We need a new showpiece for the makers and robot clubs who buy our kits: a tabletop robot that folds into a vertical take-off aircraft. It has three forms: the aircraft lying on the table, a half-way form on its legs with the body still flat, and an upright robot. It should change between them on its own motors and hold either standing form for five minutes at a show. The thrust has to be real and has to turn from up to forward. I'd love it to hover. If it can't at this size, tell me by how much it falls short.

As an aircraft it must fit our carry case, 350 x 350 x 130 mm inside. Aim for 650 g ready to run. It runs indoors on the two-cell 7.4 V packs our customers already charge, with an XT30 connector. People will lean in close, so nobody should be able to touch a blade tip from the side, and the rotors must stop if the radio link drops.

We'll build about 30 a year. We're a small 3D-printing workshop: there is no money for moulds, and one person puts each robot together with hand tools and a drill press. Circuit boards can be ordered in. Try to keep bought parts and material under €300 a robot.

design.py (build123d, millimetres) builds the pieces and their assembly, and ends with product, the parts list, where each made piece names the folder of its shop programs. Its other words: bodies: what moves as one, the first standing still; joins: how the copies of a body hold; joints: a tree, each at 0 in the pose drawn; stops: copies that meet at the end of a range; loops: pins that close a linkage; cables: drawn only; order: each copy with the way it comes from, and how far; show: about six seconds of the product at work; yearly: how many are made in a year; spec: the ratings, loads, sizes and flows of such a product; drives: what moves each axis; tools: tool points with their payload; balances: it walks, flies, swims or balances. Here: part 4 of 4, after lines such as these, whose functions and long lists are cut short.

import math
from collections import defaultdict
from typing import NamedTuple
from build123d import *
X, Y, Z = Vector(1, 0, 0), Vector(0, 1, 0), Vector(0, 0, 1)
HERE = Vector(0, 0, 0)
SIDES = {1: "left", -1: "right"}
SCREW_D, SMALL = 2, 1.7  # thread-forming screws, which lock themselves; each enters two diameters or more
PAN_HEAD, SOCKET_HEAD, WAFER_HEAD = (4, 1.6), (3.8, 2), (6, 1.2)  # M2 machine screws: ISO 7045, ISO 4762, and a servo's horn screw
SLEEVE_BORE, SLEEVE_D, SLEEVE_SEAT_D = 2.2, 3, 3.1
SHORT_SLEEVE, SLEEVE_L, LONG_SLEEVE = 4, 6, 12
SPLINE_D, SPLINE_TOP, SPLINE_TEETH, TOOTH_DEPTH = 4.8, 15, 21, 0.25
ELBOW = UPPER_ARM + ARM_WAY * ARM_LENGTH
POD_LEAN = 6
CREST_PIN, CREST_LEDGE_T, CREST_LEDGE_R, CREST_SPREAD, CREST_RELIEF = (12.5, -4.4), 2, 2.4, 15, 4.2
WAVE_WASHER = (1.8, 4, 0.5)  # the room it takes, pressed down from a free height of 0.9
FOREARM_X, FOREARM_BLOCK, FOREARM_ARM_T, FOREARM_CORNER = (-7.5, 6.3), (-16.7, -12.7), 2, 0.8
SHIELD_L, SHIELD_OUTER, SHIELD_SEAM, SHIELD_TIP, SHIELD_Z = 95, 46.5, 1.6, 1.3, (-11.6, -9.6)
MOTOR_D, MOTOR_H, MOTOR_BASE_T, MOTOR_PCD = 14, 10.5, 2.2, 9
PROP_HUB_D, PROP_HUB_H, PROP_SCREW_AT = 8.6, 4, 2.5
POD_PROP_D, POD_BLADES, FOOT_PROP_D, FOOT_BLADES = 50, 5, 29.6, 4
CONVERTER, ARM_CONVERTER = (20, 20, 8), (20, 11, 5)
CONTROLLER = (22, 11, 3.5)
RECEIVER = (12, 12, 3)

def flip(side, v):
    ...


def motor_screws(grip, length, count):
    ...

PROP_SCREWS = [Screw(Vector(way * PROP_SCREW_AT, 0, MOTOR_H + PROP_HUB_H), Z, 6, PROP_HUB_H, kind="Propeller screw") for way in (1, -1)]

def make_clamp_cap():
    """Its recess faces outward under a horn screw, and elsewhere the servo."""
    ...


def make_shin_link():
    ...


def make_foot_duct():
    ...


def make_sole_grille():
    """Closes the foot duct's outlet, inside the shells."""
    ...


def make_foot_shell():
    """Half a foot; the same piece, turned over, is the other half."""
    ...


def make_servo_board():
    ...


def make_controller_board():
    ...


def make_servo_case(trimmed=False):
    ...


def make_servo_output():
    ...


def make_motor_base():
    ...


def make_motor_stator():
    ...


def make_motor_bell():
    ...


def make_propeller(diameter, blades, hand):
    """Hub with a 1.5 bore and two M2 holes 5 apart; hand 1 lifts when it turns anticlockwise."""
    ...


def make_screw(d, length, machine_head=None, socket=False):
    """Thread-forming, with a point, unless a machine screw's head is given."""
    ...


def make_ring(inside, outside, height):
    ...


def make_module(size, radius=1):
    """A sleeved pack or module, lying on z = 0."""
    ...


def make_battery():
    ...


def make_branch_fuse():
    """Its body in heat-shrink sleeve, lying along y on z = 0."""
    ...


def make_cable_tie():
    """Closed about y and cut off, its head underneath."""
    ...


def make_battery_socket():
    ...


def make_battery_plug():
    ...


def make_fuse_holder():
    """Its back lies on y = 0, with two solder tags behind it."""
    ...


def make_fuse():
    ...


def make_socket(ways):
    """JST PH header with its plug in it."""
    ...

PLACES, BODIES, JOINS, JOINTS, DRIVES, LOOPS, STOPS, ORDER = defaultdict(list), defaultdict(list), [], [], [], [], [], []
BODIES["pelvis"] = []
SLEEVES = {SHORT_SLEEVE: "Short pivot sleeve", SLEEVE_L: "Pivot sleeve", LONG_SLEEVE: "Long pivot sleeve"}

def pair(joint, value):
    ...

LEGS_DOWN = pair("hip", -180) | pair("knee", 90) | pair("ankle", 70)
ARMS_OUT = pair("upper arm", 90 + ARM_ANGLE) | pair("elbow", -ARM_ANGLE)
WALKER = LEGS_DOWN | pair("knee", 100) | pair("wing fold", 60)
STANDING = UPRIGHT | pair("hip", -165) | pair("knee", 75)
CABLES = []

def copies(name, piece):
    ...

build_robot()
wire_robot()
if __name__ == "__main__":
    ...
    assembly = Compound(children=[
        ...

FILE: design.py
        *copies("Shin link", make_shin_link()),  # Shin link
        *copies("Foot duct", make_foot_duct()),  # Foot duct
        *copies("Sole grille", make_sole_grille()),  # Sole grille
        *copies("Foot shell", make_foot_shell()),  # Foot shell
        *copies("Clamp cap", make_clamp_cap()),  # Clamp cap
        *copies("Servo board", make_servo_board()),  # Servo board
        *copies("Controller board", make_controller_board()),  # Controller board
        *copies("Servo case", make_servo_case()),  # Servo case
        *copies("Servo output", make_servo_output()),  # Servo output
        *copies("Motor base", make_motor_base()),  # Motor base
        *copies("Motor stator", make_motor_stator()),  # Motor stator
        *copies("Motor bell", make_motor_bell()),  # Motor bell
        *copies("Knee servo case", make_servo_case(trimmed=True)),  # Knee servo case
        *copies("Knee servo output", make_servo_output()),  # Knee servo output
        *copies("Pod propeller CCW", make_propeller(POD_PROP_D, POD_BLADES, 1)),  # Pod propeller CCW
        *copies("Pod propeller CW", make_propeller(POD_PROP_D, POD_BLADES, -1)),  # Pod propeller CW
        *copies("Foot propeller CCW", make_propeller(FOOT_PROP_D, FOOT_BLADES, 1)),  # Foot propeller CCW
        *copies("Foot propeller CW", make_propeller(FOOT_PROP_D, FOOT_BLADES, -1)),  # Foot propeller CW
        *copies("Speed controller", make_module(CONTROLLER)),  # Speed controller
        *copies("Converter", make_module(CONVERTER)),  # Converter
        *copies("Receiver", make_module(RECEIVER)),  # Receiver
        *copies("Arm converter", make_module(ARM_CONVERTER)),  # Arm converter
        *copies("Branch fuse", make_branch_fuse()),  # Branch fuse
        *copies("Battery", make_battery()),  # Battery
        *copies("Battery socket", make_battery_socket()),  # Battery socket
        *copies("Battery plug", make_battery_plug()),  # Battery plug
        *copies("Fuse holder", make_fuse_holder()),  # Fuse holder
        *copies("Fuse", make_fuse()),  # Fuse
        *copies("Cable tie", make_cable_tie()),  # Cable tie
        *copies("Socket 3 way", make_socket(3)),  # Socket 3 way
        *copies("Socket 4 way", make_socket(4)),  # Socket 4 way
        *copies("Socket 7 way", make_socket(7)),  # Socket 7 way
        *copies("Pivot sleeve", make_ring(SLEEVE_BORE, SLEEVE_D, SLEEVE_L)),  # Pivot sleeve
        *copies("Short pivot sleeve", make_ring(SLEEVE_BORE, SLEEVE_D, SHORT_SLEEVE)),  # Short pivot sleeve
        *copies("Long pivot sleeve", make_ring(SLEEVE_BORE, SLEEVE_D, LONG_SLEEVE)),  # Long pivot sleeve
        *copies("Wave washer", make_ring(*WAVE_WASHER)),  # Wave washer
        *copies("Screw 1.7x5", make_screw(SMALL, 5)),  # Screw 1.7x5
        *copies("Screw 1.7x6", make_screw(SMALL, 6)),  # Screw 1.7x6
        *copies("Screw 1.7x8", make_screw(SMALL, 8)),  # Screw 1.7x8
        *copies("Screw 1.7x10", make_screw(SMALL, 10)),  # Screw 1.7x10
        *copies("Screw 2x6", make_screw(SCREW_D, 6)),  # Screw 2x6
        *copies("Screw 2x8", make_screw(SCREW_D, 8)),  # Screw 2x8
        *copies("Screw 2x10", make_screw(SCREW_D, 10)),  # Screw 2x10
        *copies("Screw 2x14", make_screw(SCREW_D, 14)),  # Screw 2x14
        *copies("Screw 2x18", make_screw(SCREW_D, 18)),  # Screw 2x18
        *copies("Motor screw 2x5", make_screw(SCREW_D, 5, PAN_HEAD)),  # Motor screw 2x5
        *copies("Motor screw 2x6", make_screw(SCREW_D, 6, PAN_HEAD)),  # Motor screw 2x6
        *copies("Spline screw 2x10", make_screw(SCREW_D, 10, PAN_HEAD)),  # Spline screw 2x10
        *copies("Horn screw 2x5", make_screw(SCREW_D, 5, WAFER_HEAD)),  # Horn screw 2x5
        *copies("Propeller screw 2x6", make_screw(SCREW_D, 6, SOCKET_HEAD, socket=True)),  # Propeller screw 2x6
    ])

MADE = {name: {"folder": name.lower().replace(" ", "_"), "material": "PLA", "finish": "white plastic"} for name in (
    "Pelvis", "Tail cover", "Trunk", "Trunk cover", "Belly link", "Chest", "Chest floor", "Deck", "Head", "Neck", "Arm carrier", "Upper duct", "Lower duct", "Tie strip", "Thigh",
    "Ankle crank", "Knee outer link", "Knee inner link", "Stay", "Shin yoke", "Foot strap", "Shin link", "Foot duct", "Foot shell", "Pod grille", "Sole grille", "Clamp cap",
    "Servo board", "Controller board",
    *(f"{hand} {piece}" for hand in ("Left", "Right") for piece in (
        "keel", "hinge block", "shoulder frame", "crest", "shoulder bracket", "forearm", "shield", "wing carrier", "wing guard", "pod bar", "knee bar", "calf")))}
# PETG where a motor or the converter warms the piece or a clamp keeps it under load
for name in ("Foot duct", "Pelvis", "Clamp cap", "Belly link", "Thigh", "Knee outer link", "Shin yoke",
             *(f"{hand} {piece}" for hand in ("Left", "Right") for piece in ("shoulder frame", "shoulder bracket", "forearm", "wing carrier", "pod bar"))):
    MADE[name]["material"] = "PETG"
for name in ("Upper duct", "Lower duct"):  # their motors run too hot for PETG or ASA
    MADE[name]["material"] = "PC"
for name in ("Servo board", "Controller board"):
    MADE[name] |= {"material": "FR4", "finish": "green plastic"}


def tapped(at, depth):
    return {"male": False, "d": 2, "pitch": 0.4, "from": tuple(at), "to": tuple(at + Z * depth)}


SERVO, KNEE_SERVO = "hobby servo MG90S, metal gears, 6 V", "hobby servo MG90S, metal gears, 6 V, short ear cut off"
MOTOR = "brushless outrunner motor 1103, 7500 KV, 7.4 V 5 A"
FUSE = "mini blade fuse 30 A 32 V in its holder"
SERVO_CASE = {"finish": "#26221f plastic", "material": "ABS", "grams": 12.7}
SERVO_OUTPUT = {"finish": "aluminium", "material": "aluminium 6061-T6", "grams": 0.7, "threads": [tapped(Z * SPLINE_TOP, -5.5)]}
BOUGHT = {
    "Servo case": {"bought": SERVO} | SERVO_CASE, "Servo output": {"bought": SERVO} | SERVO_OUTPUT,
    "Knee servo case": {"bought": KNEE_SERVO} | SERVO_CASE, "Knee servo output": {"bought": KNEE_SERVO} | SERVO_OUTPUT,
    "Motor base": {"bought": MOTOR, "finish": "#1c3fa8 paint", "material": "aluminium 6061-T6", "grams": 0.8, "threads": [tapped(s.at, MOTOR_BASE_T) for s in motor_screws(0, 4, 4)]},
    "Motor stator": {"bought": MOTOR, "finish": "copper", "material": "copper", "grams": 1.4},
    "Motor bell": {"bought": MOTOR, "finish": "#1c3fa8 paint", "material": "aluminium 6061-T6", "grams": 1.3, "threads": [tapped(s.at - Z * PROP_HUB_H, -2.2) for s in PROP_SCREWS]},
    **{f"{place} propeller {hand}": {"bought": f"propeller {size}, {hand}, T-mount", "finish": "#f0482c plastic", "material": "PC", "grams": grams}
       for place, size, grams in (("Pod", "50 mm, 5 blades", 0.9), ("Foot", "30 mm, 4 blades", 0.4)) for hand in ("CW", "CCW")},
    "Speed controller": {"bought": "brushless speed controller 7.4 V 10 A", "finish": "black plastic", "material": "FR4", "grams": 2},
    "Converter": {"bought": "power distribution board 7.4 V 40 A with step-down converter to 6 V 10 A", "finish": "black plastic", "material": "FR4", "grams": 8},
    "Arm converter": {"bought": "step-down converter module 7.4 V to 6 V 5 A", "finish": "black plastic", "material": "FR4", "grams": 3},
    "Branch fuse": {"bought": "axial fuse 7 A 125 V, fast, 2.8 x 7.1", "finish": "green plastic", "material": "PA6", "grams": 0.2},
    "Receiver": {"bought": "radio receiver module 2.4 GHz, serial, 6 V", "finish": "black plastic", "material": "FR4", "grams": 0.6},
    "Battery": {"bought": "lithium polymer battery 2S 7.4 V 850 mAh 75C, with balance lead", "finish": "#30343c plastic", "material": "PVC", "grams": 48},
    "Battery socket": {"bought": "XT30 socket, 30 A", "finish": "black plastic", "material": "PA6", "grams": 1},
    "Battery plug": {"bought": "XT30 plug, 30 A", "finish": "black plastic", "material": "PA6", "grams": 1},
    "Fuse holder": {"bought": FUSE, "finish": "black plastic", "material": "PA6", "grams": 1.2}, "Fuse": {"bought": FUSE, "finish": "green plastic", "material": "PA6", "grams": 0.6},
    "Cable tie": {"bought": "cable tie 2.5 x 100, nylon", "finish": "white plastic", "material": "PA6", "grams": 0.2},
    # header and plug are drawn as one, and only the header is soldered
    **{f"Socket {ways} way": {"bought": f"JST PH header and plug, {ways} way", "finish": "ivory plastic", "material": "PA6", "grams": 0.08 * ways} for ways in (3, 4, 7)},
    **{f"Screw {d}x{length}": {"bought": f"TAPPING {d}x{length}"} for d, lengths in ((SMALL, (5, 6, 8, 10)), (SCREW_D, (6, 8, 10, 14, 18))) for length in lengths},
    **{name: {"bought": f"brass spacer sleeve {SLEEVE_BORE} x {SLEEVE_D} x {length}", "finish": "brass", "material": "brass C360"} for length, name in SLEEVES.items()},
    "Wave washer": {"bought": "wave spring washer 1.8 x 4 x 0.1, free height 0.9, 10 N at 0.5", "finish": "stainless steel", "material": "spring steel", "grams": 0.02},
    # the machine screws are locked by a dry nylon patch on the thread; liquid lock would crack the propellers and the ducts
    "Motor screw 2x5": {"bought": "ISO7045 M2x5"}, "Motor screw 2x6": {"bought": "ISO7045 M2x6"},
    "Spline screw 2x10": {"bought": "ISO7045 M2x10"}, "Propeller screw 2x6": {"bought": "ISO4762 M2x6", "finish": "blackened steel"},
    "Horn screw 2x5": {"bought": "servo horn screw M2 x 5, wafer head 6", "finish": "zinc steel", "material": "mild steel S235", "threads": [tapped(HERE, -5) | {"male": True}]},
}

SHIELD_POINT = Vector(SHIELD_SEAM / 2, ELBOW.Y + FOREARM_BLOCK[0] - SHIELD_L, ELBOW.Z + SHIELD_Z[1])


def spin(turns):
    """Rotors of a pod turn against each other; the foot fans blow out through the soles."""
    return pair("upper rotor", -360 * turns) | pair("lower rotor", 360 * turns) | pair("foot rotor", 360 * turns)


# it cannot get up by itself: a hand holds it clear of the table while the legs swing down, and sets it down as the walker
SHOW = [
    {"move": pair("pod tilt", POD_LEAN + 90) | spin(3), "seconds": 1},  # the pods tilt from up to ahead
    {"move": pair("pod tilt", POD_LEAN) | pair("hip", -90) | pair("knee", 90) | pair("ankle", 20) | spin(6), "seconds": 0.9},
    {"move": LEGS_DOWN | spin(8), "seconds": 0.7},
    {"move": pair("foot tilt", -25) | spin(10), "seconds": 0.4},  # the feet steer their fans
    {"move": WALKER | pair("foot tilt", 0), "seconds": 0.6},
    {"move": ARMS_OUT | pair("pod tilt", POD_LEAN + 90) | pair("knee", 95), "seconds": 0.8},
    {"move": STANDING, "seconds": 1.2},
    {"move": pair("shoulder", 65) | pair("crest", CREST_SPREAD), "seconds": 0.7},  # the robot; its crests are set by hand
    {"move": {"left upper arm": 70, "left elbow": -80}, "seconds": 0.7},
]

product = {
    "name": "Nezha MS transforming VTOL robot",
    "yearly": 30,
    "pieces": MADE | BOUGHT,
    "bodies": dict(BODIES),
    "joins": JOINS,
    # pins of a closed loop swing only as far as the loop takes them, and are given no range of their own
    "joints": JOINTS,
    "loops": LOOPS,
    "stops": STOPS,
    # Steady loads, N m: body fold 0.09; hip and knee 0.10 and 0.09 as the walker, which only stands,
    #   and 0.05 and 0.07 as the robot, whose one leg holds 0.11 and 0.17 for a step. A pod's forward thrust, 0.11, rests on the wing's stop.
    # A pod gives 1.3 N and a foot fan 0.15 N; the robot weighs 7.1 N, so they push and steer it, and cannot lift it. The grilles take some of that thrust.
    # A pod motor loses 13.5 W flat out, and runs about 70 K warm in its own jet, which polycarbonate bears; a foot motor takes 1 A.
    "drives": DRIVES,
    "order": ORDER,
    # Rails
    #   7.4 V, 2S pack, good for 64 A, through the XT30 plug on the right side, which is the main switch and the stop, and the 30 A fuse
    #     at the tail to the distribution board; 23 A with the rotors flat out and the servos at work, 35 A for a moment if all stall.
    #     Six 7 A fuses feed the 10 A speed controllers, two in each wing guard and one on each keel; three wires run from each to its motor.
    #   6 V 10 A, from the distribution board's converter, to the servo board: thirteen stalled servos take 9.1 A.
    #     Fuse 10 A, PCA9685: J1-J5 left and J6-J10 right hip, knee, ankle, foot tilt and wing fold; J11, J12 pod tilt; J13 body fold.
    #   6 V 5 A, from the arm converter, to the controller board: six stalled servos take 4.2 A.
    #     Fuse 5 A, ATmega328P: J1-J3 left and J4-J6 right shoulder, upper arm and elbow; J9 receiver.
    #   3.3 V 0.15 A, from a regulator on each board, for the chips and the inertial sensor.
    # Signals: J7 carries the six throttles and the pack's voltage; J8 to J14 the bus and the line that stops the servo pulses.
    #   From pin 1: servos GND, 6 V, pulse (brown, red, orange); receiver GND, 6 V, data; bus GND, stop, SDA, SCL;
    #     J7 right foot, lower and upper rotor, the pack, left upper, lower and foot rotor.
    #   Without the radio the throttles shut and the servos hold their pose; under 6.6 V all pulses stop. The pack is charged outside.
    # Each servo holds its own driver and potentiometer. There are no brakes and no fans but the rotors.
    "cables": CABLES,
    "balances": True,  # it stands on its legs only with the servos powered
    "tools": [{"on": f"{hand.capitalize()} shield-1", "at": tuple(flip(side, SHIELD_POINT)), "payload_kg": 0} for side, hand in SIDES.items()],
    "show": SHOW,
    "spec": {"grams": 650, "volts": 7.4},
}
